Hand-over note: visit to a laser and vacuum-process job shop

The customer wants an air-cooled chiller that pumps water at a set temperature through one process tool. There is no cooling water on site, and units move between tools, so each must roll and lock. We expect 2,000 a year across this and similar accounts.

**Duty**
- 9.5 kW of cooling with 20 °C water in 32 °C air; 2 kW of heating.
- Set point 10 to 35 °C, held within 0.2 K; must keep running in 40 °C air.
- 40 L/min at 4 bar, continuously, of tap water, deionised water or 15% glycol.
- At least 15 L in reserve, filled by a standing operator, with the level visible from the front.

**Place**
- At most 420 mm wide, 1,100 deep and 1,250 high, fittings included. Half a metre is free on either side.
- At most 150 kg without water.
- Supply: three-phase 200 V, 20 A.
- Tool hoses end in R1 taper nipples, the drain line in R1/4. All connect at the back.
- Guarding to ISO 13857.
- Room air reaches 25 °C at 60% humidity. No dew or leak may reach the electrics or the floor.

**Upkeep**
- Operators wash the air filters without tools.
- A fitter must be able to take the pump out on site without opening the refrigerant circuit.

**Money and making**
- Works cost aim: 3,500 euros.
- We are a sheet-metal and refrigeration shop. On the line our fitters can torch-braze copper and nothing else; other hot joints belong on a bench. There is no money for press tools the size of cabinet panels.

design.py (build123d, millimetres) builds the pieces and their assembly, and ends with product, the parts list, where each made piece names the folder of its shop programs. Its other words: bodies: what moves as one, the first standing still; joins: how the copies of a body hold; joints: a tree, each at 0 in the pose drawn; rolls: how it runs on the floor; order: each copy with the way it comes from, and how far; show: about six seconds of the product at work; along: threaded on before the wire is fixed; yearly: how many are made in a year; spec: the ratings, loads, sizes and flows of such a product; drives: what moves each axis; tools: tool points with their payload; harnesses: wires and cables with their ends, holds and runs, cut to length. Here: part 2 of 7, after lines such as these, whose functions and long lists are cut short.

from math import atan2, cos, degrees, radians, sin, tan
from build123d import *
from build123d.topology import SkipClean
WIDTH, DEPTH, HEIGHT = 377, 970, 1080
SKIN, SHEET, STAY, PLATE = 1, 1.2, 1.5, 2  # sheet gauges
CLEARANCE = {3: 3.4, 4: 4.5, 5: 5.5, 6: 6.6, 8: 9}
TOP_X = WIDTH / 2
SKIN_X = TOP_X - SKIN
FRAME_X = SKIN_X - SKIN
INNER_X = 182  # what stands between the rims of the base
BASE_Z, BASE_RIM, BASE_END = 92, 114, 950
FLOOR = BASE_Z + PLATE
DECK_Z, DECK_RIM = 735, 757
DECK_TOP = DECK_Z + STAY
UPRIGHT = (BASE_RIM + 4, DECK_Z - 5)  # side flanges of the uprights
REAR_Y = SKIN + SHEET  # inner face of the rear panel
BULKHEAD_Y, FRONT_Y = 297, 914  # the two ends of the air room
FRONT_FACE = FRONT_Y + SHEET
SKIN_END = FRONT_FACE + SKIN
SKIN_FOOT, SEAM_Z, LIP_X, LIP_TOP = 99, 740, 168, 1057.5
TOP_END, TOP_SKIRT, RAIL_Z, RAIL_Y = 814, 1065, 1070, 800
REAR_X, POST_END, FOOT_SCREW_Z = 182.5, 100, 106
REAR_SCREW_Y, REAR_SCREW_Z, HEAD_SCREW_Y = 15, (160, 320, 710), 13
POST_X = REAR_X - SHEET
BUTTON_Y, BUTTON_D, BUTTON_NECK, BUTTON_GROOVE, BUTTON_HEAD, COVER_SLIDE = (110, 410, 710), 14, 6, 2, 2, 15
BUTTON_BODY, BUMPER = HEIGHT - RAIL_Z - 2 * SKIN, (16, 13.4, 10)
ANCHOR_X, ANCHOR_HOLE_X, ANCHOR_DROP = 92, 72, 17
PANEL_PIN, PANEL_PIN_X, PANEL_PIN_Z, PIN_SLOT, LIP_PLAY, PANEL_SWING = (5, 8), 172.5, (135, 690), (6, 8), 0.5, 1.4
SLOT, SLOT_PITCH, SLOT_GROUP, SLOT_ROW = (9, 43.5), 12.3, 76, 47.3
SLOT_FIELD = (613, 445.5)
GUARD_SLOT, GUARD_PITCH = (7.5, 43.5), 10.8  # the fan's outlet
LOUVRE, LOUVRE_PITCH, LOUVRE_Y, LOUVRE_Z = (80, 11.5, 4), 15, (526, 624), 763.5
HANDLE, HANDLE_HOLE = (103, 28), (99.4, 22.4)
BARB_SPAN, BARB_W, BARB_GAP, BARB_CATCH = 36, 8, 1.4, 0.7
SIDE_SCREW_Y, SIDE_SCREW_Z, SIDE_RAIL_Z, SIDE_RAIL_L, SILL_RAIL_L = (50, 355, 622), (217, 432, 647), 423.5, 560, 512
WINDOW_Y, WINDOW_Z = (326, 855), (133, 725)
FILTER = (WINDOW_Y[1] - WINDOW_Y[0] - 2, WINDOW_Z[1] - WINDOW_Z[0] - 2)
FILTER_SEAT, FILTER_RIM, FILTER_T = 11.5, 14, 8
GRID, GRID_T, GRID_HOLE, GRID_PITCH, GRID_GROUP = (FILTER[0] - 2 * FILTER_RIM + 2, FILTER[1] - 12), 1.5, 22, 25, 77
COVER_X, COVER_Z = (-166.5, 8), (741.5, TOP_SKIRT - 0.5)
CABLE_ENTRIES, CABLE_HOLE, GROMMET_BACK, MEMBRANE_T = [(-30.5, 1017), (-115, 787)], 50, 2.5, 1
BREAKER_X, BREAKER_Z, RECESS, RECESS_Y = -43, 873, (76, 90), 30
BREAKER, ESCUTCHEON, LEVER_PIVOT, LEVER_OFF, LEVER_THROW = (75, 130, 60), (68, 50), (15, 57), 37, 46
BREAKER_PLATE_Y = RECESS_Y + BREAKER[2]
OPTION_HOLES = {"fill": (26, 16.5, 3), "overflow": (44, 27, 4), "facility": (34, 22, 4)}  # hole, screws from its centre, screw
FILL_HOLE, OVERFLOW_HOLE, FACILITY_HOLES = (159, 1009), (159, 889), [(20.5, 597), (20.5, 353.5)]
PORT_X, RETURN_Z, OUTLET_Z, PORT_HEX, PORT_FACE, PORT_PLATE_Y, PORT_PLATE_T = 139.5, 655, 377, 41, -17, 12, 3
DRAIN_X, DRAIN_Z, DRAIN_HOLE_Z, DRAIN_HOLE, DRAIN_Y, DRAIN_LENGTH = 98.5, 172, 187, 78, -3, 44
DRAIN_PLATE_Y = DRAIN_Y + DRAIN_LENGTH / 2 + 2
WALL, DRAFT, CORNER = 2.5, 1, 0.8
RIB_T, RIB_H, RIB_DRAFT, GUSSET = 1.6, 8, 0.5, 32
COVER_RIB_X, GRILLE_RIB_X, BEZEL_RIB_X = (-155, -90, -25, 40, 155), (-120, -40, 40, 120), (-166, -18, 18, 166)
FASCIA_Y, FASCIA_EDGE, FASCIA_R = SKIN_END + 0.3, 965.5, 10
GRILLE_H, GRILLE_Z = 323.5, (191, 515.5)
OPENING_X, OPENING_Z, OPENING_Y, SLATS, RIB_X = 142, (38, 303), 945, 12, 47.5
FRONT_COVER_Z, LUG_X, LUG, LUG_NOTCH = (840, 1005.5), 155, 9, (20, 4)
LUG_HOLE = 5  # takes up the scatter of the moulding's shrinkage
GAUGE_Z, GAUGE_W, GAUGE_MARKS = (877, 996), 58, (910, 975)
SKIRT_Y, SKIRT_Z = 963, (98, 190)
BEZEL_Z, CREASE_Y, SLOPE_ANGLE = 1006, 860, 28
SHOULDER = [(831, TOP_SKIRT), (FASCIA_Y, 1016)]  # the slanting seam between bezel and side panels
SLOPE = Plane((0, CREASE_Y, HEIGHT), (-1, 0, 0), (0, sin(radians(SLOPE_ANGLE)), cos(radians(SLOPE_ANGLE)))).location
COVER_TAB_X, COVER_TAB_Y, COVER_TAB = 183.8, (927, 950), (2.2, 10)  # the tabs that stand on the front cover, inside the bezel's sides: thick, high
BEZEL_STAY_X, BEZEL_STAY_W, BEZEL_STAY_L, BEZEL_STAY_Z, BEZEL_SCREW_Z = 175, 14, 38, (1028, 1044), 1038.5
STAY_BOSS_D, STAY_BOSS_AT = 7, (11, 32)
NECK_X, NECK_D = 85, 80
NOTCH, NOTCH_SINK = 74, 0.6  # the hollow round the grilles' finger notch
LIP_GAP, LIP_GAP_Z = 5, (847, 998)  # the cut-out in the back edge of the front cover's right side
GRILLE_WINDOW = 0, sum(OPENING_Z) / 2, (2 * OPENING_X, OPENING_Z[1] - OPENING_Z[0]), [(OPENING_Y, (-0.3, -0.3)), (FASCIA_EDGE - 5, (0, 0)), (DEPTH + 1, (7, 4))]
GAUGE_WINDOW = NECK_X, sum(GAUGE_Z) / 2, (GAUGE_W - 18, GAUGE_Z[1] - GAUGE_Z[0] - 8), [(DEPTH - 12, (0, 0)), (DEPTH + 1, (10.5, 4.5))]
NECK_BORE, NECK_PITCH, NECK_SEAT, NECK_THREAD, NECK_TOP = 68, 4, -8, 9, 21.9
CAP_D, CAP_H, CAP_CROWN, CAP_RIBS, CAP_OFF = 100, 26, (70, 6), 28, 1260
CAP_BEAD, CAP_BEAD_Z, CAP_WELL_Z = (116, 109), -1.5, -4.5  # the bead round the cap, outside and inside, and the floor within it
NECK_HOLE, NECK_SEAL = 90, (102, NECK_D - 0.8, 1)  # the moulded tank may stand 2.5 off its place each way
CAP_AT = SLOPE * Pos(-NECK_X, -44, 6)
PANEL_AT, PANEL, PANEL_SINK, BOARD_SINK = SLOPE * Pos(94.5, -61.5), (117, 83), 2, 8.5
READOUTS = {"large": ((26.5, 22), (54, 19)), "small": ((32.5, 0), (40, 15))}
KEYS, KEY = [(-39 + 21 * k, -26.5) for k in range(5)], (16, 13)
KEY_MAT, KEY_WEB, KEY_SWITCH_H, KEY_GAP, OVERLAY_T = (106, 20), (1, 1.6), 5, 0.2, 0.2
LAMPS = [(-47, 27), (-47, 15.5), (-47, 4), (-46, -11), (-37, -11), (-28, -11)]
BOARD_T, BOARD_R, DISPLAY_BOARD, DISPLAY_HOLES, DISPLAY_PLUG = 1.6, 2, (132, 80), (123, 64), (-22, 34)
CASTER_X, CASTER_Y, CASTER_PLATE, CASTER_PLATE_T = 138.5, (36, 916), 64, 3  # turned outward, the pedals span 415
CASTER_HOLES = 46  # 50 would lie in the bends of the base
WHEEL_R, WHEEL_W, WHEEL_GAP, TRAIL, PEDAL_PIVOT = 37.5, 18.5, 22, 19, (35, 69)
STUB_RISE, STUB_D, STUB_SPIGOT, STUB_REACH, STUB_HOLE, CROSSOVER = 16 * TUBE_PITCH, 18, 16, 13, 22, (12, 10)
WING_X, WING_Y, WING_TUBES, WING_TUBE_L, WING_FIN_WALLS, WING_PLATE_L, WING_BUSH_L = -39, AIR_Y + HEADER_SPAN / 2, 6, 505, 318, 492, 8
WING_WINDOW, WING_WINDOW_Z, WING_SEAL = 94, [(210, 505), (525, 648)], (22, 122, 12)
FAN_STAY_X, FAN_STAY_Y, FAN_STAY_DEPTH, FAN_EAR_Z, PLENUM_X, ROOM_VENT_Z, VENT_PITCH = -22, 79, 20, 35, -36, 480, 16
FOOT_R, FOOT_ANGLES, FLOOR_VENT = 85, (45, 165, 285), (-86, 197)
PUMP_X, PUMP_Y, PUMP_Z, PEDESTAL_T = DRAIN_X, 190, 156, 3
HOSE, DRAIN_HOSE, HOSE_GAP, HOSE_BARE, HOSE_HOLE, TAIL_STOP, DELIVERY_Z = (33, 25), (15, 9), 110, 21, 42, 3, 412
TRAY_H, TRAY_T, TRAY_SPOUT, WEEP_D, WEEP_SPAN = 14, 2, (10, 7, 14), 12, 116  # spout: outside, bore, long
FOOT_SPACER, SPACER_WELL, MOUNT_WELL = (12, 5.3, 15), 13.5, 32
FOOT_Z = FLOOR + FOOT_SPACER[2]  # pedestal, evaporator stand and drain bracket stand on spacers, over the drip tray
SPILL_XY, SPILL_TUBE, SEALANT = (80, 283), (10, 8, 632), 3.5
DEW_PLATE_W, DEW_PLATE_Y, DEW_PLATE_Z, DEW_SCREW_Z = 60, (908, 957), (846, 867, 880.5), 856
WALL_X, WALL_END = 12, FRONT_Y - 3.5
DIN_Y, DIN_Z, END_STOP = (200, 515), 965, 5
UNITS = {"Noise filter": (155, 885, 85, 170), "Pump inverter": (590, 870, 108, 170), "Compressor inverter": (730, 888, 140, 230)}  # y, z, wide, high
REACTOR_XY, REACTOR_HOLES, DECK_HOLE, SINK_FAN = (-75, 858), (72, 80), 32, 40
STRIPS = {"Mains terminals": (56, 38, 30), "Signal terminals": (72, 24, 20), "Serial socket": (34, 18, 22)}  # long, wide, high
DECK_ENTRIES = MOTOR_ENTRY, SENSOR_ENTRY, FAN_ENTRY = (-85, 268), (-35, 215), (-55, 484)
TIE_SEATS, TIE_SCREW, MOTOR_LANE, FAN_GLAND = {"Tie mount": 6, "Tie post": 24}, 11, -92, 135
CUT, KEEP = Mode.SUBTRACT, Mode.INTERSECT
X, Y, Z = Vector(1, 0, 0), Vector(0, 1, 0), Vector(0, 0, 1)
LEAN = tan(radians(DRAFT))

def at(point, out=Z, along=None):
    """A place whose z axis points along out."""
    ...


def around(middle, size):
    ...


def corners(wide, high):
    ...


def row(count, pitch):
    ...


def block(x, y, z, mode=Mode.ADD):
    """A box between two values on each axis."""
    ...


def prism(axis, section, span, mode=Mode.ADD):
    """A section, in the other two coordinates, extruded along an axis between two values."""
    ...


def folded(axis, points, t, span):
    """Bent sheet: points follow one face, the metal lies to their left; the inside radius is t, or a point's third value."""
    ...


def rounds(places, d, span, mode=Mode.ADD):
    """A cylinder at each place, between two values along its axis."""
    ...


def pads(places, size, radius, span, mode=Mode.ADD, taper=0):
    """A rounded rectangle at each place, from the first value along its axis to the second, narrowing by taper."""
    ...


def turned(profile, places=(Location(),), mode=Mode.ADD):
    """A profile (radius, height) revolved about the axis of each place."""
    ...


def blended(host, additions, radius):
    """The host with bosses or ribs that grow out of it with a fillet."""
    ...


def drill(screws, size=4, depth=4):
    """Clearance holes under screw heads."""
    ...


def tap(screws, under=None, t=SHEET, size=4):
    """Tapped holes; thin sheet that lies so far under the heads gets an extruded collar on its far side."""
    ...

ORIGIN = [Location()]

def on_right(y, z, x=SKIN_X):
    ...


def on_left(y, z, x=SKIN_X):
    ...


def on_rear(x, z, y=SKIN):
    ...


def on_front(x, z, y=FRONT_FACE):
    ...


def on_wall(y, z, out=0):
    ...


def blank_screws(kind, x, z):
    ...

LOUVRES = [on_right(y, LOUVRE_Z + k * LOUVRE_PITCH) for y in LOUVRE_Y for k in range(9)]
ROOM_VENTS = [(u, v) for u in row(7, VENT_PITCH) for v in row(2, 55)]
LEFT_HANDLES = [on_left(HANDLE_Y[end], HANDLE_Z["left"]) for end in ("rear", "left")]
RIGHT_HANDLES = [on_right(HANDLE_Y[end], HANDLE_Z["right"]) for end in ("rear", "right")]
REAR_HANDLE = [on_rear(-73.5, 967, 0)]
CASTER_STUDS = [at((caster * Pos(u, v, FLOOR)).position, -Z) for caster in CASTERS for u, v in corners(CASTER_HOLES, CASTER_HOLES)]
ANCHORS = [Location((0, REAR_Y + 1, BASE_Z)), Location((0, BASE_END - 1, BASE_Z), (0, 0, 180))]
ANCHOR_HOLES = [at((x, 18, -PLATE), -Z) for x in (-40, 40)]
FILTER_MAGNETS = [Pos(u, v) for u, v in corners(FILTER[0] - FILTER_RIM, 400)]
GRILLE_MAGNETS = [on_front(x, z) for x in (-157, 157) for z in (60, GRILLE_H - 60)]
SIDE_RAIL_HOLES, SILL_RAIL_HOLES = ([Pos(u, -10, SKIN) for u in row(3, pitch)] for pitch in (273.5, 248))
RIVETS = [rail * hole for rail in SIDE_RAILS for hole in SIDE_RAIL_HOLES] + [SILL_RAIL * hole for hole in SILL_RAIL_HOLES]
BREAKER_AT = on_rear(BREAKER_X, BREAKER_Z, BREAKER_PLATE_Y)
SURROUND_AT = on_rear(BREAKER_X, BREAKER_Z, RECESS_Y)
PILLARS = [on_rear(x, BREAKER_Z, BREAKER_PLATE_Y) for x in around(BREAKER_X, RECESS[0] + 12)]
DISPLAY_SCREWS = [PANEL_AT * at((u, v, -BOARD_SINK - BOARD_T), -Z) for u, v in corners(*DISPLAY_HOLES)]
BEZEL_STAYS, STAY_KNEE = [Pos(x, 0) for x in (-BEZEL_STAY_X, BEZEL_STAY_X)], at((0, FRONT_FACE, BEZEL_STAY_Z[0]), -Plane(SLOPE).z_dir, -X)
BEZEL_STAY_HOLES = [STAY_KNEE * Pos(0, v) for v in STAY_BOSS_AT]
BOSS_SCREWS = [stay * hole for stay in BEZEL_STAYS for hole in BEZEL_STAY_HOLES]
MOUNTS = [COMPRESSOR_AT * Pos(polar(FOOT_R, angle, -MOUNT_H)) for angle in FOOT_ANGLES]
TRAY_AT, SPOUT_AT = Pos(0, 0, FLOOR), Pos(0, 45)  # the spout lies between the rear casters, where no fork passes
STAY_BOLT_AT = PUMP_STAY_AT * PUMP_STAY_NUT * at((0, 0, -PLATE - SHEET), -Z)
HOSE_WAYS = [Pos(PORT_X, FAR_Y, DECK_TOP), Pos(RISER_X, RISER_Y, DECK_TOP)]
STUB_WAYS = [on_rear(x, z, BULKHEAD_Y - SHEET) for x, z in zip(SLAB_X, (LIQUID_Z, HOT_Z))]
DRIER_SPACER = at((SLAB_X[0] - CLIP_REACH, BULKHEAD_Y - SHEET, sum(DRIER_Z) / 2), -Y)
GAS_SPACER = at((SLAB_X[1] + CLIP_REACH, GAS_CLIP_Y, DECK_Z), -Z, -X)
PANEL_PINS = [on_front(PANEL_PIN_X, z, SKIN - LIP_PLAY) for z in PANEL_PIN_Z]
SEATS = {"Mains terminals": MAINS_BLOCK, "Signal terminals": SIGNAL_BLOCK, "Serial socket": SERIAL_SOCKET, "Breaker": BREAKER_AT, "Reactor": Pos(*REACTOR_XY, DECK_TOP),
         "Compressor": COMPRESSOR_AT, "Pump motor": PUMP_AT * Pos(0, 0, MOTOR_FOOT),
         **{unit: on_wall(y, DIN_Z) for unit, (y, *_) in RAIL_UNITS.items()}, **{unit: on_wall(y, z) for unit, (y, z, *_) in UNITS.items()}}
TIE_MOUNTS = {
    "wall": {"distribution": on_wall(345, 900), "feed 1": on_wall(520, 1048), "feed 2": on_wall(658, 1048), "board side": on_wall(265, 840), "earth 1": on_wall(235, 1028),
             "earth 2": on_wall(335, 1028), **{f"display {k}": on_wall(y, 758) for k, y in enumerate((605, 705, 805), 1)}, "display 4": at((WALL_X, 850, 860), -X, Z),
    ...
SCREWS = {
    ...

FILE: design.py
    "rail": [on_wall(y, DIN_Z, 1) for y in (DIN_Y[0] + 8, DIN_Y[1] - 8)],
    **{f"{sheet} ties": [mount * Pos(0, -TIE_SCREW, 2) for mount in mounts.values()] for sheet, mounts in TIE_MOUNTS.items()},
    "units": [on_wall(y + u, z + v, 2) for y, z, wide, high in UNITS.values() for u, v in corners(wide - 12, high - 12)],
    "reactor": [Pos(REACTOR_XY[0] + u, REACTOR_XY[1] + v, DECK_TOP + 2) for u, v in corners(*REACTOR_HOLES)],
    "breaker plate foot": [Pos(x, BREAKER_PLATE_Y + 12, DECK_TOP + STAY) for x in (-150, -40)],
    "breaker plate side": [on_wall(BREAKER_PLATE_Y + 11, z, STAY) for z in (790, 1020)],
    "breaker": [BREAKER_AT * Pos(0, v, 2) for v in around(0, BREAKER[1] + 12)],
    "terminals": [SEATS[unit] * Pos(u, 0, 2) for unit, (long, *_) in STRIPS.items() for u in around(0, long + 12)],
    "top rail": [Pos(WALL_X - 10, RAIL_Y - 4, RAIL_Z)],
    "blanks": blank_screws("overflow", *OVERFLOW_HOLE) + [screw for hole in FACILITY_HOLES for screw in blank_screws("facility", *hole)],
    "rear left": [on_left(REAR_SCREW_Y, z, REAR_X) for z in REAR_SCREW_Z],
    "rear right": [on_right(REAR_SCREW_Y, z, REAR_X) for z in REAR_SCREW_Z],
    "rear head": [Pos(WALL_X - 10, HEAD_SCREW_Y, RAIL_Z)],
    "surround": [on_rear(BREAKER_X, z, 0) for z in around(BREAKER_Z, RECESS[1] + 12)],
    "electrical cover": [pillar * Pos(0, 0, BREAKER_PLATE_Y) for pillar in PILLARS],
    "left head": [Pos(SKIN_X - 12, y, RAIL_Z + SKIN) for y in (HEAD_SCREW_Y, RAIL_Y)],
    "left front": [on_front(SKIN_X - 12, z, SKIN_END) for z in (215, 415, 615, 815)],
    "right foot": [on_right(y, FOOT_SCREW_Z) for y in (*SIDE_SCREW_Y, 898)],
    "right middle": [on_right(BULKHEAD_Y - 11, z) for z in SIDE_SCREW_Z],
    "right front": [on_right(890, z) for z in SIDE_SCREW_Z],
    "right seam": [on_right(y, SEAM_Z + 7.5) for y in (*SIDE_SCREW_Y, 889)],
    "skirt front": [on_front(x, 170, SKIRT_Y) for x in (-138, 138)],
    "skirt side": [on_right(938, FOOT_SCREW_Z)],
    "front cover": [on_front(x, z, FRONT_FACE + WALL) for x in (-LUG_X, LUG_X) for z in (FRONT_COVER_Z[0] - LUG, FRONT_COVER_Z[1] + LUG)],
    "bezel": [Pos(x, RAIL_Y + 1, RAIL_Z + WALL) for x in (-120, 120)],
    **{f"{side} bezel stay": [stay * on_rear(0, BEZEL_SCREW_Z, FRONT_Y)] for side, stay in zip(("right", "left"), BEZEL_STAYS)},
    "top cover": [on_right(45 + 234 * k, TOP_SKIRT + 6.5, TOP_X) for k in range(4)],
}
FLOOR_SEAMS = ("post feet", "bulkhead foot", "baffle", "stay feet", "shroud foot", "front foot")  # short screws, whose ends spare hands and forks
SPACER_SEAMS = ("stand foot", "drain bracket")
OTHER_SEAMS = [seam for seam in SCREWS if seam not in FLOOR_SEAMS + SPACER_SEAMS]
PEDESTAL_HOLES = [Pos(u, v, FOOT_Z + PEDESTAL_T - PUMP_Z) for u, v in corners(90, 180)]
PEDESTAL_STUDS = [Pos(PUMP_X + hole.position.X, PUMP_Y + hole.position.Y, BASE_Z) for hole in PEDESTAL_HOLES]
FOOT_SPACERS = [Pos(place.position.X, place.position.Y) for place in PEDESTAL_STUDS + [screw for seam in SPACER_SEAMS for screw in SCREWS[seam]]]
ANCHOR_STUDS = [anchor * hole * Pos(0, 0, -2 * PLATE) for anchor in ANCHORS for hole in ANCHOR_HOLES]


def seams(*names):
    return [screw for name in names for screw in SCREWS[name]]


# ======== Skin


def make_top_cover():
    """Screwed on its right side; on the left, three buttons slide onto the side panel's flange."""
    with BuildPart() as part:
        folded("y", [(TOP_X, TOP_SKIRT), (TOP_X, HEIGHT), (-TOP_X, HEIGHT), (-TOP_X, TOP_SKIRT)], SKIN, (2 * SKIN + 0.5, TOP_END))
        folded("x", [(20, HEIGHT), (0, HEIGHT), (0, TOP_SKIRT)], SKIN, around(0, WIDTH - 4 * SKIN - 1))
        drill(seams("top cover"))
    return part.part


def make_cover_button():
    """Welded under the top cover at z = 0; its groove takes the edge of the flange."""
    r, neck, head = BUTTON_D / 2, BUTTON_NECK / 2, BUTTON_BODY + BUTTON_GROOVE
    with BuildPart() as part:
        turned([(0, 0), (r, 0), (r, BUTTON_BODY), (neck, BUTTON_BODY), (neck, head), (r, head), (r, head + BUTTON_HEAD - 1), (r - 1, head + BUTTON_HEAD), (0, head + BUTTON_HEAD)])
    return part.part


def side_sheet(side, foot, top=None, play=0):
    """A side panel's face, with a lip round the rear panel and one round the front frame; without a top it ends at the seam."""
    back, front = 2 * SKIN + 0.5, SKIN_END - 2 * SKIN - 0.5
    (knee_y, knee_z), (_, toe_z) = SHOULDER
    head = [(front, toe_z + 1), (knee_y, knee_z - 0.5), (TOP_END - 2, knee_z - 0.5), (TOP_END - 2, top), (back, top)] if top else [(front, SEAM_Z - 0.4), (back, SEAM_Z - 0.4)]
    prism("x", [(back, foot), (front, foot), *head], (side * FRAME_X, side * SKIN_X))
    low = max(foot + 0.6, BASE_RIM + 1)
    for y, inward, high in ((-play, 1, LIP_TOP if top else SEAM_Z - 2), (SKIN_END, -1, toe_z - 1 if top else SEAM_Z - 2)):
        folded("z", [(side * LIP_X, y), (side * SKIN_X, y), (side * SKIN_X, y + 20 * inward)][:: side * inward], SKIN, (low, high))
        for z, up in ((low, 2), (high, -2)):
            prism("y", [(side * LIP_X, z), (side * (LIP_X + 2), z), (side * LIP_X, z + up)], (y, y + SKIN * inward), CUT)


def make_left_panel():
    """The air outlet and fan guard. Its foot hooks under the base, two pins on its rear lip enter the post, and its screws lie under the top cover and behind the grilles."""
    # With those six screws out, its front edge swings 22 outward and it slides back off the pins
    hook, notch = (92, 817), on_rear(LIP_X, 769.5, 0)
    with BuildPart() as part:
        side_sheet(1, SKIN_FOOT, RAIL_Z - 2, LIP_PLAY)
        folded("y", [(SKIN_X, RAIL_Z - 20), (SKIN_X, RAIL_Z + SKIN), (LIP_X, RAIL_Z + SKIN)], SKIN, (5, TOP_END - 4))
        pads([Pos(LIP_X, y - COVER_SLIDE, RAIL_Z) for y in BUTTON_Y], (10, BUTTON_D + 2), 0, (0, SKIN), CUT)  # lets the top cover's buttons through
        folded("y", [(LIP_X, BASE_Z - SKIN), (SKIN_X, BASE_Z - SKIN), (SKIN_X, BASE_RIM)], SKIN, hook)  # covers the base's lowest 7 mm
        pads([Pos(LIP_X, hook[0], BASE_Z)], (10, 30), 0, (-SKIN, 0), CUT)  # clears a screw's end
        pads([on_left(y, SKIN_FOOT) for y in (hook[0] - 0.75, hook[1] + 0.75)], (1.5, 8), 0, (-SKIN, 0), CUT)
        # The rear lip is notched round the option holes
        for z, high in ((FILL_HOLE[1] + 1, 40), (OVERFLOW_HOLE[1] + 1, 70)):
            pads([on_rear(LIP_X, z, 0)], (25, high), 1, (-SKIN, LIP_PLAY), CUT)
        pads([notch], (11, 20), 0, (-SKIN, LIP_PLAY), CUT)
        rounds([notch * Pos(5.5, 0)], 20, (-SKIN, LIP_PLAY), CUT)
        pads(LEFT_HANDLES, HANDLE_HOLE, 0, (-SKIN, 0), CUT)
        drill(seams("left head", "left front"))
        slots = [on_left(SLOT_FIELD[0] + group + u, SLOT_FIELD[1] + v) for group in row(7, SLOT_GROUP) for u in row(7, GUARD_PITCH) for v in row(12, SLOT_ROW)]
        pads(slots, GUARD_SLOT, 0, (-2, 1), CUT)
    return part.part


def make_upper_right_panel():
    long, wide, high = LOUVRE
    hood = Solid.make_wedge(long, high, wide, high, wide, long - high, wide, Plane((-long / 2, wide, 0), X, -Y))  # the louvre tool has straight ends
    with BuildPart() as part:
        side_sheet(-1, SEAM_Z + 0.4, HEIGHT - 2.5)
        pads(RIGHT_HANDLES, HANDLE_HOLE, 0, (-SKIN, 0), CUT)
        drill(seams("right seam"))
        tap(seams("top cover"), SKIN, SKIN)
        with Locations(*LOUVRES):
            add(hood)
            with Locations((0, 0, -SKIN)):
                add(hood, mode=CUT)
    return part.part


def make_lower_right_panel():
    with BuildPart() as part:
        side_sheet(-1, SKIN_FOOT)
        block((-SKIN_X, -FRAME_X), WINDOW_Y, WINDOW_Z, CUT)
        drill(seams("right foot", "right middle", "right front"))
        rounds(RIVETS, 3.1, (-SKIN, 0), CUT)
    return part.part


def filter_rail(length, holes):
    """A Z rail behind the window's edge; the filter lies on its lip."""
    with BuildPart() as part:
        folded("x", [(13, -FILTER_SEAT + SKIN), (0, -FILTER_SEAT + SKIN), (0, 0), (-17, 0)], SKIN, around(0, length))
        rounds(holes, 3.1, (-3, 0), CUT)
    return part.part


def make_side_rail():
    return filter_rail(SIDE_RAIL_L, SIDE_RAIL_HOLES)


def make_sill_rail():
    with BuildPart() as part:
        add(filter_rail(SILL_RAIL_L, SILL_RAIL_HOLES))
        pads([Pos(u, 13) for u in around(0, SILL_RAIL_L)], (14, 10), 0, (-FILTER_SEAT, 0), CUT)  # clears the side rails
    return part.part


def make_filter_frame():
    """A cored rim with a rebate for grid and mesh, four magnet pockets and a finger tab."""
    wide, high = FILTER
    opening = (wide - 2 * FILTER_RIM, high - 2 * FILTER_RIM)
    with BuildPart() as part:
        pads(ORIGIN, FILTER, 3, (0, FILTER_T), taper=DRAFT)
        with BuildPart(mode=CUT) as rebate:
            pads(ORIGIN, (wide - 4, high - 4), 1.5, (0, FILTER_T - WALL), taper=DRAFT)
            fillet(rebate.edges().group_by(Axis.Z)[-1], CORNER)
        pads(ORIGIN, opening, 0, (FILTER_T, 0), CUT, DRAFT)
        turned([(4, 0), (5.6, 0), (5.8, FILTER_T - 1), (2.9, FILTER_T - 1), (3, 3), (4, 3)], FILTER_MAGNETS)
        pads([Pos(0, -opening[1] / 2 + 4)], (36, 12), 3, (FILTER_T - WALL, FILTER_T))
        pads([Pos(0, -opening[1] / 2 + 8)], (30, 2), 0, (FILTER_T, FILTER_T + 3), taper=DRAFT)
    return part.part


def make_filter_grid():
    """Square holes in groups of three by three; it stiffens the filter cloth and guards the fins."""
    columns, rows = ([group + step for group in row(groups, GRID_GROUP) for step in row(3, GRID_PITCH)][1:-1] for groups in (7, 8))
    with BuildPart() as part:
        pads(ORIGIN, GRID, 0, (0, GRID_T))
        pads([Pos(u, v) for u in columns for v in rows], (GRID_HOLE, GRID_HOLE), 0, (-1, 3), CUT)
    return part.part


def make_filter_mesh():
    with BuildPart() as part:
        pads(ORIGIN, GRID, 0, (0, GRID_T))
    return part.part


def make_handle():
    """A recessed pull with a quarter-round scoop; two barbs on each long wall snap behind the sheet."""
    long, high, crest = HANDLE_HOLE[0] - 0.4, HANDLE_HOLE[1] - 0.4, HANDLE_HOLE[1] / 2 + BARB_CATCH
    with BuildPart() as part:
        pads(ORIGIN, HANDLE, 2, (0, 2))
        chamfer(part.edges().group_by(Axis.Z)[-1], 0.8)
        for wall, mode in ((0, Mode.ADD), (2, CUT)):
            with BuildPart(mode=mode) as scoop:
                pads(ORIGIN, (long - 2 * wall, high - 2 * wall), 0, (wall, wall - 20), taper=DRAFT)
                prism("x", [(high, wall), (wall - high / 2 - 0.01, wall), (wall - high / 2 - 0.01, wall - 20.01, 18.5 - wall), (high, wall - 20.01)], around(0, long), KEEP)
                if wall:
                    fillet(scoop.edges() - scoop.edges().group_by(Axis.Z)[-1], CORNER)
        for u, side in corners(BARB_SPAN, 2):
            prism("x", [(side * (high / 2 - 1), -BARB_GAP), (side * crest, -BARB_GAP), (side * crest, -BARB_GAP - 0.6), (side * (high / 2 - 2), -9)], around(u, BARB_W))
    return part.part


def make_rear_panel():
    flange = (126, UPRIGHT[1])
    with BuildPart() as part:
        folded("x", [(22, RAIL_Z), (SKIN, RAIL_Z), (SKIN, BASE_Z + 4)], SHEET, (-REAR_X, REAR_X))
        chamfer(part.edges().filter_by(Axis.Y).group_by(Axis.Z)[0], 2)
        for side in (-1, 1):
            block((side * (REAR_X - 3), side * REAR_X), (0, 5), (flange[0] - 1.5, flange[1] + 1.5), CUT)
        folded("z", [(-REAR_X, 21), (-REAR_X, SKIN), (REAR_X, SKIN), (REAR_X, 21)], SHEET, flange)
        block((REAR_X - 1, REAR_X + 2.5), (SKIN, REAR_Y), around(OVERFLOW_HOLE[1], 60))
        # Opening to the terminals
        block((COVER_X[0] + 8, COVER_X[1] - 7), (0, 5), (COVER_Z[0] + 15, COVER_Z[1] - 12), CUT)
        pads(PILLARS[1:], (10, 24), 2, (80, 95), CUT)
        for kind, holes in (("fill", [FILL_HOLE]), ("overflow", [OVERFLOW_HOLE]), ("facility", FACILITY_HOLES)):
            rounds([on_rear(*hole) for hole in holes], OPTION_HOLES[kind][0], (-2, 0), CUT)
        rounds([on_rear(PORT_X, z) for z in (RETURN_Z, OUTLET_Z)], PORT_HEX + 5.5, (-2, 0), CUT)
        rounds([on_rear(DRAIN_X, DRAIN_HOLE_Z)], DRAIN_HOLE, (-2, 0), CUT)
        rounds(PANEL_PINS, PIN_SLOT[1], (0, PANEL_PIN[1]), CUT)
        drill(seams("blanks", "rear left", "rear right", "rear head"))
        drill(blank_screws("fill", *FILL_HOLE), 3)
        tap(seams("left head")[:1], SKIN)
    return part.part


def blank(kind):
    """Closes an option hole from behind."""
    hole, reach, screw = OPTION_HOLES[kind]
    with BuildPart() as part:
        pads(ORIGIN, (hole + 5, 2 * reach + 12), 6, (-PLATE, 0))
        tap([Pos(0, v) for v in (-reach, reach)], size=screw)
    return part.part


def make_fill_blank():
    return blank("fill")


def make_overflow_blank():
    return blank("overflow")


def make_facility_blank():
    return blank("facility")


def make_electrical_cover():
    """The keyhole lets the cover come off while the mains cable stays connected."""
    (x0, x1), (z0, z1), (slot_x, slot_z) = COVER_X, COVER_Z, CABLE_ENTRIES[1]
    a, b = around(slot_x, 30)
    with BuildPart() as part:
        prism("y", [(x0, z0, 3), (a, z0, 3), (a, slot_z), (b, slot_z), (b, z0, 3), (x1, z0, 3), (x1, z1), (x0, z1)], (0, SKIN))
        rounds([on_rear(*entry) for entry in CABLE_ENTRIES], CABLE_HOLE, (0, SKIN), CUT)
        pads([on_rear(BREAKER_X, BREAKER_Z)], RECESS, 0, (0, SKIN), CUT)
        pads(REAR_HANDLE, HANDLE_HOLE, 0, (-SKIN, 0), CUT)
        drill(seams("surround", "electrical cover"))
    return part.part

def make_breaker_surround():
    """A folded well between the cover and the breaker's face."""
    u, v, deep = RECESS[0] / 2 + SKIN, RECESS[1] / 2 + SKIN, RECESS_Y - SKIN
    with BuildPart() as part:
        folded("x", [(-v - 11, deep - SKIN), (-v, deep - SKIN), (-v, 0), (v, 0), (v, deep - SKIN), (v + 11, deep - SKIN)], SKIN, around(0, RECESS[0] - 3))
        folded("y", [(-u, deep), (-u, 0), (u, 0), (u, deep)], SKIN, around(0, RECESS[1] - 3))
        pads(ORIGIN, (ESCUTCHEON[0] + 0.6, ESCUTCHEON[1] + 0.6), 0, (0, SKIN), CUT)
        tap([SURROUND_AT.inverse() * screw for screw in seams("surround")], SKIN, SKIN)
    return part.part


def grommet(outer, bore, hole, t, lip=4, back=GROMMET_BACK, catch=2):
    """A rubber ring whose groove grips a sheet between z = -t and 0."""
    with BuildPart() as part:
        turned([(bore / 2, -t - back), (hole / 2 + catch, -t - back, 1), (hole / 2 + catch, -t), (hole / 2, -t), (hole / 2, 0), (outer / 2, 0), (outer / 2, lip, lip - 1),
                (bore / 2 + (outer - bore) / 5, lip, 1), (bore / 2 + (outer - bore) / 6, lip / 2), (bore / 2, lip / 2, 1)])
    return part.part


def make_cable_grommet():
    return grommet(63, 37, CABLE_HOLE, SKIN)


def make_entry_membrane():
    """Keeps fingers and dust out of a cable entry; the installer cuts a cross in it to suit the cable."""
    with BuildPart() as part:
        rounds(ORIGIN, CABLE_HOLE, (0, MEMBRANE_T))
    return part.part


def make_drain_grommet():
    return grommet(91, 69, DRAIN_HOLE, SHEET, back=DRAIN_PLATE_Y - REAR_Y - 0.5)


def make_skirt():
    with BuildPart() as part:
        folded("z", [(SKIN_X, FASCIA_Y), (SKIN_X, SKIRT_Y, 8), (-SKIN_X, SKIRT_Y, 8), (-SKIN_X, FASCIA_Y)], SKIN, SKIRT_Z)
        block((-TOP_X, TOP_X), (FASCIA_Y, FASCIA_Y + 3), (SKIRT_Z[0], BASE_RIM), CUT)
        drill(seams("skirt front", "skirt side"))
    return part.part


# ======== Front mouldings


def fascia_plan(inset, back=FASCIA_Y, lean=LEAN):
    """The bowed front seen from above, set in from the outside by inset."""
    x, edge = SKIN_X - inset, FASCIA_EDGE - inset
    corner = x - lean * (edge - back)
    with BuildSketch() as sketch:
        with BuildLine():
            Polyline((-corner, edge), (-x, back), (x, back), (corner, edge))
            ThreePointArc((corner, edge), (0, DEPTH - inset), (-corner, edge))
        make_face()
        fillet(sketch.vertices().group_by(Axis.Y)[-1], FASCIA_R - inset)
    return sketch.sketch


def fascia_body(low, high, inset):
    """A drafted block behind the bowed front."""
    drop = LEAN * (DEPTH - FASCIA_Y)
    with BuildPart() as body:
        prism("z", fascia_plan(inset), (low, high))
        prism("x", [(FASCIA_Y, low + inset), (DEPTH + 1, low + inset + drop), (DEPTH + 1, high - inset - drop), (FASCIA_Y, high - inset)], (-TOP_X, TOP_X), KEEP)
        ends = body.faces().sort_by(Axis.Z)
        fillet([edge for end in (ends[0], ends[-1]) for edge in end.edges().sort_by(Axis.Y)[1:]], CORNER if inset else 1.5)
    return body.part


def fascia_shell(low, high):
    """A tray, open to the back."""
    add(fascia_body(low, high, 0))
    add(fascia_body(low, high, WALL), mode=CUT)


def funnel(x, z, size, steps):
    """A window's flaring throat: at each (y, flare) it is so much larger all round than size."""
    with BuildPart() as throat:
        for y, flare in steps:
            with BuildSketch(Plane(on_front(x, z, y))):
                Rectangle(size[0] + 2 * flare[0], size[1] + 2 * flare[1])
        loft(ruled=True)
    return throat.part


def window(x, z, size, steps):
    """A walled, flaring opening through the bowed front."""
    with BuildPart() as rim:
        add(funnel(x, z, (size[0] + 2 * WALL, size[1] + 2 * WALL), steps))
        prism("z", fascia_plan(1), (0, HEIGHT), KEEP)
    add(rim.part)
    add(funnel(x, z, size, steps), mode=CUT)


def ribs(places, profile, within):
    """A drafted rib in the x-z plane of each place, rooted at z = 0 and trimmed to a body that ends inside the wall."""
    us, ws = zip(*profile)
    tip = RIB_T / 2 - max(ws) * tan(radians(RIB_DRAFT))
    with BuildPart() as rib:
        prism("x", [(-RIB_T / 2, 0), (RIB_T / 2, 0), (tip, max(ws)), (-tip, max(ws))], (min(us), max(us)))
        prism("y", profile, (-RIB_T, RIB_T), KEEP)
    add([place * rib.part & within for place in places])


def behind_front(x, z, along):
    """A place inside the bowed front's wall that looks backward."""
    return at((x, DEPTH - 1 - (DEPTH - FASCIA_EDGE) * (x / SKIN_X) ** 2, z), -Y, along)


def grille(notch_z):
    """A louvred front panel on four magnets, with a finger notch at one end of its right side."""
    middle, high = sum(OPENING_Z) / 2, OPENING_Z[1] - OPENING_Z[0]
    reach, inside = FASCIA_EDGE - 0.5 - FRONT_FACE, fascia_body(0, GRILLE_H, WALL / 2)
    with BuildPart() as part:
        fascia_shell(0, GRILLE_H)
        turned([(7.5, 0.5), (9, 0.5), (9.5, reach), (6.3, reach), (6.8, 3), (7.5, 3)], GRILLE_MAGNETS)
        # Ribs tie the magnets' posts to the sides and the window's rim to the ends
        ribs([behind_front(x, z, X * x) for x, _, z in (post.position for post in GRILLE_MAGNETS)], [(8, 0), (32, 0), (32, GUSSET), (8, GUSSET)], inside)
        for end, way, long in ((0, Z, OPENING_Z[0]), (GRILLE_H, -Z, GRILLE_H - OPENING_Z[1])):
            ribs([behind_front(x, end, way) for x in GRILLE_RIB_X], [(0, 0), (long - 1, 0), (long - 1, 2 * RIB_H), (0, GUSSET)], inside)
        window(*GRILLE_WINDOW)
        with BuildPart():
            for z in row(SLATS, high / (SLATS + 1)):
                prism("x", [(OPENING_Y, middle + z - 1.3), (DEPTH, middle + z - 0.9), (DEPTH, middle + z + 0.9), (OPENING_Y, middle + z + 1.3)], around(0, 2 * OPENING_X + 3))
            for x in (-RIB_X, RIB_X):
                prism("z", [(x - 1.3, OPENING_Y), (x + 1.3, OPENING_Y), (x + 0.9, DEPTH), (x - 0.9, DEPTH)], around(middle, high + 4))
            prism("z", fascia_plan(5), (0, GRILLE_H), KEEP)
        pads([on_right(FASCIA_Y, notch_z)], (62, 28), 1, (-8, 1), CUT)
        with BuildSketch(Plane(on_right(FASCIA_Y, notch_z) * Rot(0, -DRAFT, 0))):
            RectangleRounded(NOTCH, NOTCH, 22)
        extrude(amount=NOTCH_SINK, both=True, mode=CUT)
        pads([on_front(x, GRILLE_H) for x in (-LUG_X, LUG_X)], (LUG_NOTCH[0], 10), 0, (0, LUG_NOTCH[1]), CUT)  # clears the front cover's lugs
    return part.part


def make_upper_grille():
    return grille(0)


def make_lower_grille():
    return grille(GRILLE_H)


def make_grille_mesh():
    with BuildPart() as part:
        pads(ORIGIN, (2 * OPENING_X + 6, OPENING_Z[1] - OPENING_Z[0] + 6), 0, (-1.5, 0))
    return part.part


def make_front_cover():
    """The white cover with the level window and its two marks; two tabs on its top keep the bezel's sides in line."""
    low, high = FRONT_COVER_Z
    throat, half = GAUGE_WINDOW[2], (high - low) / 2
    gusset = [(half, 0), (half, GUSSET), (half - GUSSET + RIB_H, RIB_H)]
    with BuildPart() as part:
        fascia_shell(low, high)
        ribs([behind_front(x, low + half, Z) for x in COVER_RIB_X], gusset + [(-u, w) for u, w in gusset[::-1]], fascia_body(low, high, WALL / 2))
        window(*GAUGE_WINDOW)
        pads([on_front(-SKIN_X, sum(LIP_GAP_Z) / 2, FASCIA_Y)], (10, LIP_GAP_Z[1] - LIP_GAP_Z[0]), 0, (0, LIP_GAP), CUT, 3)
        for z in GAUGE_MARKS:
            prism("z", [(NECK_X + throat[0] / 2 - 1, DEPTH - 12), (NECK_X + throat[0] / 2 + 1, DEPTH - 12), (NECK_X + GAUGE_W / 2, DEPTH - 2), (NECK_X + GAUGE_W / 2 - 3, DEPTH - 2)], around(z, 1.5))
        for x in (-LUG_X, LUG_X):
            block(around(x, 16), (FRONT_FACE, FRONT_FACE + WALL), (low - LUG - 6, low + WALL))
            block(around(x, 16), (FRONT_FACE, FRONT_FACE + WALL), (high - WALL, high + LUG + 6))
        pads([on_front(x, high + COVER_TAB[1] / 2 - 1, 0) for x in (-COVER_TAB_X, COVER_TAB_X)], (COVER_TAB[0], COVER_TAB[1] + 2), 0, COVER_TAB_Y, taper=DRAFT)
        rounds(seams("front cover"), LUG_HOLE, (-WALL, 0), CUT)
    return part.part


def bezel_body(inset):
    back, low = TOP_END - 20, BEZEL_Z - 5
    top, crease = HEIGHT - inset, CREASE_Y - inset * tan(radians(SLOPE_ANGLE / 2))
    nose = (DEPTH + 5, top - (DEPTH + 5 - crease) * tan(radians(SLOPE_ANGLE)))
    with BuildPart() as body:
        extrude(Plane.XY.offset(low) * fascia_plan(inset - 0.5, back, 0), 100, Z, taper=0.7)
        prism("x", [(back - 5, low), (nose[0], low), nose, (crease, top, 25 - inset), (back - 5, top)], (-WIDTH, WIDTH), KEEP)
        upper = [face for face in body.faces() if face.normal_at().Z > 0.5]
        rim = [edge for face in upper for edge in face.edges() if abs(edge.center().X) > 100 or edge.center().Y > FASCIA_EDGE - 10]
        fillet(rim, 6 - inset)
    return body.part


def make_bezel():
    """The sloping blue top, drawn from the mould square to its slope: beaded collar for the cap, well for the operating panel."""
    (knee_y, knee_z), (toe_y, toe_z) = SHOULDER
    back, (outer, inner), under = TOP_END + 0.5, (d / 2 for d in CAP_BEAD), CAP_WELL_Z - WALL
    with BuildPart() as collar:
        turned([(0, -18), (outer + 3, -18), (outer, CAP_BEAD_Z, 1.8), (inner, CAP_BEAD_Z, 1.5), (inner - 1, CAP_WELL_Z), (0, CAP_WELL_Z)], [CAP_AT])
    with BuildPart() as part:
        blended(bezel_body(0), collar.part, 2)
        add(bezel_body(WALL), mode=CUT)
        turned([(0, -18), (outer + 3 - WALL, -18), (outer + 1 - WALL, under, CORNER), (NECK_HOLE / 2, under), (NECK_HOLE / 2, 0), (0, 0)], [CAP_AT], CUT)
        prism("x", [(700, 900), (1000, 900), (1000, BEZEL_Z), (toe_y, BEZEL_Z), (toe_y, toe_z), (knee_y, knee_z), (back, knee_z), (back, 1100), (700, 1100)], (-WIDTH, WIDTH), CUT)
        pads([PANEL_AT], (PANEL[0] + 4, PANEL[1] + 4), 5, (-1, -PANEL_SINK - WALL), taper=DRAFT)
        pads([PANEL_AT], PANEL, 3, (0, -PANEL_SINK), CUT, 5)
        for centre, (wide, high) in READOUTS.values():
            pads([PANEL_AT * Pos(*centre)], (wide + 0.4, high + 0.4), 0, (-6, 1), CUT)
        pads([PANEL_AT * Pos(*key) for key in KEYS], (KEY[0] + 0.6, KEY[1] + 0.6), 2.3, (-6, 1), CUT)
        rounds([PANEL_AT * Pos(*lamp) for lamp in LAMPS], 3.4, (-6, 1), CUT)
        # Ribs down the slope, bosses for the display board and the stays, and two tongues under the top cover
        ribs([SLOPE * at((x, 0, -1), -Z, -Y) for x in BEZEL_RIB_X], [(6, 0), (130, 0), (130, RIB_H + 1), (24, RIB_H + 1)], bezel_body(WALL / 2))
        turned([(0, -BOARD_T), (3, -BOARD_T), (3.1, -BOARD_T - 6.3), (0, -BOARD_T - 6.3)], DISPLAY_SCREWS)
        rounds(DISPLAY_SCREWS, 2.3, (-BOARD_T - 7, -BOARD_T), CUT)
        root = (SLOPE.inverse() * STAY_KNEE).position.Z + WALL
        turned([(0, -PLATE), (STAY_BOSS_D / 2 - 0.3, -PLATE), (STAY_BOSS_D / 2, root - 0.5), (0, root - 0.5)], BOSS_SCREWS)
        turned([(0, -PLATE), (1.25, -PLATE), (1.05, root + 0.5), (0, root + 0.5)], BOSS_SCREWS, CUT)
        for screw in seams("bezel"):
            tongue = [(RAIL_Y - 6, RAIL_Z), (back - 2.5, RAIL_Z), (back + 2.9, HEIGHT - 1), (back - 0.2, HEIGHT - 1), (back - 4.1, RAIL_Z + WALL), (RAIL_Y - 6, RAIL_Z + WALL)]
            prism("x", tongue, around(screw.position.X, 24))
            rounds([at(screw.position - Z * WALL / 2, Plane(SLOPE).z_dir)], 5.2, (-4, 4), CUT)
    return part.part


def make_bezel_stay():
    """Ties a front corner of the bezel down to an ear of the front frame; that screw is driven from behind, with the top cover off"""
    tip = (STAY_KNEE * Pos(0, BEZEL_STAY_L)).position
    with BuildPart() as part:
        folded("x", [(FRONT_FACE, BEZEL_STAY_Z[1]), (FRONT_FACE, BEZEL_STAY_Z[0]), (tip.Y, tip.Z)], PLATE, around(0, BEZEL_STAY_W))
        drill(BEZEL_STAY_HOLES, 3)
        tap([on_rear(0, BEZEL_SCREW_Z, FRONT_Y)])
    return part.part


def make_overlay():
    """One unbroken film that keeps spilt water out; readouts and lamps are seen, and the keys pressed, through it."""
    with BuildPart() as part:
        pads(ORIGIN, (PANEL[0] - 1, PANEL[1] - 1), 2.5, (0, OVERLAY_T))
    return part.part


def make_key_mat():
    """Five silicone keys flush under the overlay, each hanging on a thin web over its switch, in a frame that is trapped between board and bezel."""
    keys, frame, well = [Pos(*key) for key in KEYS], BOARD_SINK - PANEL_SINK - WALL, (KEY[0] + 3, KEY[1] + 3)
    with BuildPart() as part:
        pads(keys[2:3], KEY_MAT, 2, (0, frame))
        pads(keys, well, 3.5, (0, KEY_WEB[0]), CUT)
        pads(keys, well, 3.5, (KEY_WEB[1], frame), CUT)
        pads(keys, KEY, 2, (KEY_WEB[0], BOARD_SINK - PANEL_SINK))
        fillet(part.edges().group_by(Axis.Z)[-1], 0.5)
        pads(keys, (KEY[0] - 4, KEY[1] - 4), 1, (0, KEY_SWITCH_H + KEY_GAP), CUT)
    return part.part


def bare_board(size, holes):
    with BuildPart() as part:
        pads(ORIGIN, size, BOARD_R, (0, BOARD_T))
        rounds([Pos(*hole) for hole in holes], 3.2, (0, BOARD_T), CUT)
    return part.part


def make_display_board():
    return bare_board(DISPLAY_BOARD, corners(*DISPLAY_HOLES))


def make_readout(kind):
    with BuildPart() as part:
        pads(ORIGIN, READOUTS[kind][1], 0, (0, BOARD_SINK - PANEL_SINK))
    return part.part


def make_lamp():
    with BuildPart() as part:
        turned([(0, 0), (2.2, 0), (2.2, 3), (1.5, 3), (1.5, 6.4, 1.2), (0, 6.4)])
    return part.part


def make_fill_cap():
    """A ribbed skirt round a threaded one; two finger wells in its crown leave a bar to turn it by."""
    r, under, (across, rise) = CAP_D / 2, CAP_H - WALL, CAP_CROWN
    curve = (across ** 2 / 4 + rise ** 2) / (2 * rise)
    with BuildPart() as crown:
        with BuildSketch(Plane.XZ):
            with BuildLine():
                Polyline((0, CAP_H + rise), (0, 0), (r + 2, 0), (r + 2, CAP_H), (across / 2, CAP_H))
                RadiusArc((0, CAP_H + rise), (across / 2, CAP_H), curve)
            make_face()
        revolve()
    with BuildPart() as part:
        turned([(0, CAP_H), (r - 1.5, CAP_H, 1.2), (r - 1, 0), (r - 3, 0), (r - 3.6, under), (NECK_D / 2 + 3.6, under), (NECK_D / 2 + 3.3, NECK_THREAD),
                (NECK_D / 2, NECK_THREAD), (NECK_D / 2, under), (0, under)])
        pads(PolarLocations(r - 0.7, CAP_RIBS).locations, (4, 5), 1.5, (0, CAP_H - 1.5), taper=DRAFT)
        rounds(ORIGIN, across, (CAP_H, CAP_H + rise))
        add(Pos(0, 0, -WALL) * crown.part & Cylinder(NECK_BORE / 2 - 1, 4 * CAP_H, mode=Mode.PRIVATE), mode=CUT)
        for grow, mode in ((2, Mode.ADD), (0, CUT)):
            with BuildSketch(Plane.XY.offset(CAP_H + rise)) as wells:
                Circle(31.5 + grow)
                Rectangle(11 - 2 * grow, CAP_D, mode=CUT)
                fillet(wells.vertices(), 4 + grow)
            with BuildPart(mode=mode) as cups:
                extrude(wells.sketch, -12 - rise - grow, taper=5)
                fillet(cups.edges().group_by(Axis.Z)[0], 1.5 + grow)
        add(crown.part, mode=KEEP)
    return part.part


def ring(outer, bore, length):
    with BuildPart() as part:
        rounds(ORIGIN, outer, (0, length))
        rounds(ORIGIN, bore, (0, length), CUT)
    return part.part


def make_cap_gasket():
    return ring(NECK_D, NECK_BORE, 2)


def make_neck_seal():
    """Stretched over the tank's neck once the bezel is on, and stuck down where it lands: spills and the breather's overflow run off outside."""
    return ring(*NECK_SEAL)


# ======== Casters, bought


def make_caster_plate():
    under = BASE_Z - CASTER_PLATE_T
    with BuildPart() as part:
        pads(ORIGIN, (CASTER_PLATE, CASTER_PLATE), 5, (under, BASE_Z))
        turned([(0, under), (14, under), (14, under - 2), (11, under - 2.5), (11, 80), (5, 80), (5, 50), (0, 50)])
        drill([Pos(u, v, BASE_Z) for u, v in corners(CASTER_HOLES, CASTER_HOLES)], 5)
    return part.part


def make_caster_body():
    with BuildPart() as part:
        prism("x", [(-13, 80), (-13, 37, 3), (-7, 27, 3), (44, 27, 3), (51, 33, 3), (51, 54, 3), (22, 60, 3), (13, 80)], around(0, WHEEL_GAP - 1))
        prism("x", [(PEDAL_PIVOT[0] - 5, 50), (PEDAL_PIVOT[0] + 5, 50), (PEDAL_PIVOT[0] + 4, 73, 3), (PEDAL_PIVOT[0] - 4, 73, 3)], (-4, 4))
        rounds(ORIGIN, 10.1, (49.9, 80), CUT)
        rounds([at((0, TRAIL, WHEEL_R), X)], 8.1, (-12, 12), CUT)
        rounds([at((0, *PEDAL_PIVOT), X)], 4.1, (-12, 12), CUT)
    return part.part


def make_caster_wheels():
    inner, outer = WHEEL_GAP / 2, WHEEL_GAP / 2 + WHEEL_W
    half = [(4, inner), (WHEEL_R, inner, 3), (WHEEL_R, outer, 5), (30, outer), (29.5, outer - 1), (25, outer - 1), (24.5, outer), (19, outer), (18.5, outer + 0.8), (0, outer + 0.8)]
    with BuildPart() as part:
        turned(half + [(p[0], -p[1], *p[2:]) for p in half[::-1]])
    return part.part


def make_caster_pedal():
    with BuildPart() as part:
        prism("x", [(27, 66, 2), (28, 76, 3), (44, 77, 8), (64, 65, 3), (68, 57), (64, 55.5), (56, 62, 3), (34, 63)], around(0, WHEEL_GAP - 1))
        block((-4.1, 4.1), (20, 46), (50, 74.5), CUT)
        rounds([at((0, *PEDAL_PIVOT), X)], 4, (-6, 6))
    return part.part


# ======== Frame; only the rim of the base and the anchor brackets are seen from outside


def make_base():
    with BuildPart() as part:
        folded("y", [(-FRAME_X, BASE_RIM), (-FRAME_X, BASE_Z), (FRAME_X, BASE_Z), (FRAME_X, BASE_RIM)], PLATE, (REAR_Y + 4.5, BASE_END - 4.5))
        folded("x", [(REAR_Y, BASE_RIM), (REAR_Y, BASE_Z), (BASE_END, BASE_Z), (BASE_END, BASE_RIM)], PLATE, (-INNER_X, INNER_X))
        tap(seams(*FLOOR_SEAMS, "right foot", "skirt side"))
        rounds(CASTER_STUDS + ANCHOR_STUDS + PEDESTAL_STUDS, 5, (0, PLATE), CUT)
        rounds(MOUNTS, 6, (-PLATE, 0), CUT)
        tap([screw * Pos(0, 0, -FOOT_SPACER[2]) for screw in seams(*SPACER_SEAMS)])
        rounds([TRAY_AT * SPOUT_AT], TRAY_SPOUT[0] + 2, (-PLATE, 0), CUT)
        # Cool air enters the machine room under the compressor
        pads([Pos(*FLOOR_VENT) * Pos(u, v) for u, v in ROOM_VENTS], SLOT, 0, (BASE_Z, FLOOR), CUT)
    return part.part


def make_anchor_bracket():
    with BuildPart() as part:
        folded("x", [(28, 0), (0, 0), (0, -ANCHOR_DROP - 1)], PLATE, (-ANCHOR_X, ANCHOR_X))
        chamfer(part.edges().filter_by(Axis.Y).group_by(Axis.Z)[0], 2)
        rounds([on_rear(x, -10.5, 0) for x in (-ANCHOR_HOLE_X, ANCHOR_HOLE_X)], CLEARANCE[8], (-PLATE, 0), CUT)
        drill(ANCHOR_HOLES, 5)
        pads([Pos(0, 28)], (8, 16), 3, (-PLATE, 0), CUT)  # clears a screw's end
    return part.part


def make_left_post():
    """A rear corner post; its foot lies ahead of the caster plate."""
    inner = POST_X - 20
    with BuildPart() as part:
        folded("z", [(POST_X - 15, 4.5), (POST_X, 4.5), (POST_X, POST_END)], STAY, UPRIGHT)
        folded("y", [(inner, FLOOR), (POST_X, FLOOR), (POST_X, 140)], STAY, (POST_END - 28, POST_END))
        folded("y", [(POST_X, 700), (POST_X, DECK_Z), (inner, DECK_Z)], STAY, (20, 70))
        pads(PANEL_PINS, PIN_SLOT, 0, (0, PANEL_PIN[1]), CUT)
        drill(seams("post feet")[:2] + seams("port plate"))
        tap(seams("post heads")[:2], STAY, STAY)
        tap(seams("rear left"), SHEET, STAY)
    return part.part


def make_right_post():
    with BuildPart() as part:
        mirror(make_left_post(), Plane.YZ)
    return part.part


def make_bulkhead():
    """Parts the machine room from the air room; the fan draws the motors' warm air off through its slots."""
    back = BULKHEAD_Y - SHEET
    with BuildPart() as part:
        folded("x", [(back + 20, DECK_Z), (back, DECK_Z), (back, FLOOR), (back + 20, FLOOR)], SHEET, (-INNER_X, INNER_X))
        folded("z", [(FRAME_X, back - 18), (FRAME_X, BULKHEAD_Y), (-FRAME_X, BULKHEAD_Y), (-FRAME_X, back - 18)], SHEET, UPRIGHT)
        rounds(STUB_WAYS, STUB_HOLE, (-SHEET, 0), CUT)
        pads([on_rear(PLENUM_X + u, ROOM_VENT_Z + v, back) for u, v in ROOM_VENTS], SLOT, 0, (-SHEET, 0), CUT)
        tap([DRIER_SPACER], 0)
        tap(seams("bulkhead ties"), 2)
        drill(seams("bulkhead foot", "core rear"))
        rounds([STAY_BOLT_AT], 7.5, (-SHEET, 0), CUT)  # takes up the stack of the pump's heights
        tap(seams("bulkhead head"), STAY)
        tap(seams("shroud rear"), SHEET)
        tap(seams("right middle"), SKIN)
    return part.part


def make_front_frame():
    """Closes the air room and carries the front mouldings; the grilles' air passes two windows to the condenser's wing, and slots to the electrical room."""
    top = FRONT_COVER_Z[1] + LUG + 7
    with BuildPart() as part:
        folded("x", [(FRONT_Y, top), (FRONT_Y, FLOOR), (FRONT_Y + 19, FLOOR)], SHEET, (-INNER_X, INNER_X))
        folded("z", [(FRAME_X, 880), (FRAME_X, FRONT_FACE), (-FRAME_X, FRONT_FACE), (-FRAME_X, 880)], SHEET, UPRIGHT)
        pads([stay * on_front(0, top) for stay in BEZEL_STAYS], (BEZEL_STAY_W, 2 * (BEZEL_STAY_Z[1] - top)), 0, (-SHEET, 0))  # ears for the bezel's stays
        pads([on_front(0, top)], (2 * LUG_X - 24, 50), 4, (-2, 0), CUT)
        pads([on_front(NECK_X, top)], (NECK_D + 12, 2 * (top - DEW_PLATE_Z[1] + 1.5)), 6, (-2, 0), CUT)
        for span in WING_WINDOW_Z:
            block(around(WING_X, WING_WINDOW), (FRONT_Y, FRONT_FACE), span, CUT)
        pads([on_front(REACTOR_XY[0] + u, DECK_RIM + 32) for u in row(9, VENT_PITCH)], SLOT, 0, (-2, 0), CUT)
        drill(seams("front foot", "core front", "wing", "shroud front", "deck front", "dew plate", "right bezel stay", "left bezel stay"))
        tap(seams("right front", "left front"), SKIN)
        tap(seams("skirt stay"), SHEET)
        tap(seams("front cover"), WALL)
    return part.part


def make_skirt_stay():
    with BuildPart() as part:
        folded("x", [(SKIRT_Y - SKIN - SHEET, 180), (SKIRT_Y - SKIN - SHEET, 156), (FRONT_FACE, 156), (FRONT_FACE, 135)], SHEET, (-146, 146))
        for side in (-1, 1):
            block((side * 100, side * 150), (FRONT_Y, FRONT_FACE + 8), (130, 160), CUT)  # clears the condenser's screws
        drill(seams("skirt stay"))
        tap(seams("skirt front"), SKIN)
    return part.part


def make_deck():
    with BuildPart() as part:
        folded("y", [(-FRAME_X, DECK_RIM), (-FRAME_X, DECK_Z), (FRAME_X, DECK_Z), (FRAME_X, DECK_RIM)], STAY, (REAR_Y + 1, FRONT_Y - 3.5))
        folded("x", [(FRONT_Y - 20, DECK_Z), (FRONT_Y, DECK_Z), (FRONT_Y, DECK_RIM)], STAY, (-INNER_X, INNER_X))
        rounds(HOSE_WAYS, HOSE_HOLE, (-STAY, 0), CUT)
        rounds([Pos(*entry) for entry in DECK_ENTRIES], DECK_HOLE, (DECK_Z, DECK_TOP), CUT)
        rounds([Pos(*SPILL_XY)], SPILL_TUBE[0] + 0.2, (DECK_Z, DECK_TOP), CUT)  # drains the tank's side into the drip tray
        # The fan draws the inverters' cooling air down through these slots
        vents = [Pos(WALL_X - 26, UNITS[unit][0] + 22 + v) for unit, count in (("Compressor inverter", 8), ("Pump inverter", 6)) for v in row(count, SLOT_PITCH)]
        pads(vents, SLOT[::-1], 0, (DECK_Z, DECK_TOP), CUT)
        drill(seams("post heads", "bulkhead head", "stay heads", "shroud head", "hanger"))
        tap([GAS_SPACER], 0, STAY)
        tap(seams("wall foot", "saddles", "breaker plate foot"), STAY, STAY)
        tap(seams("reactor", "cable rest", "deck ties"), 2, STAY)
        tap(seams("deck front"), SHEET, STAY)
        tap(seams("right seam"), SKIN, STAY)
    return part.part
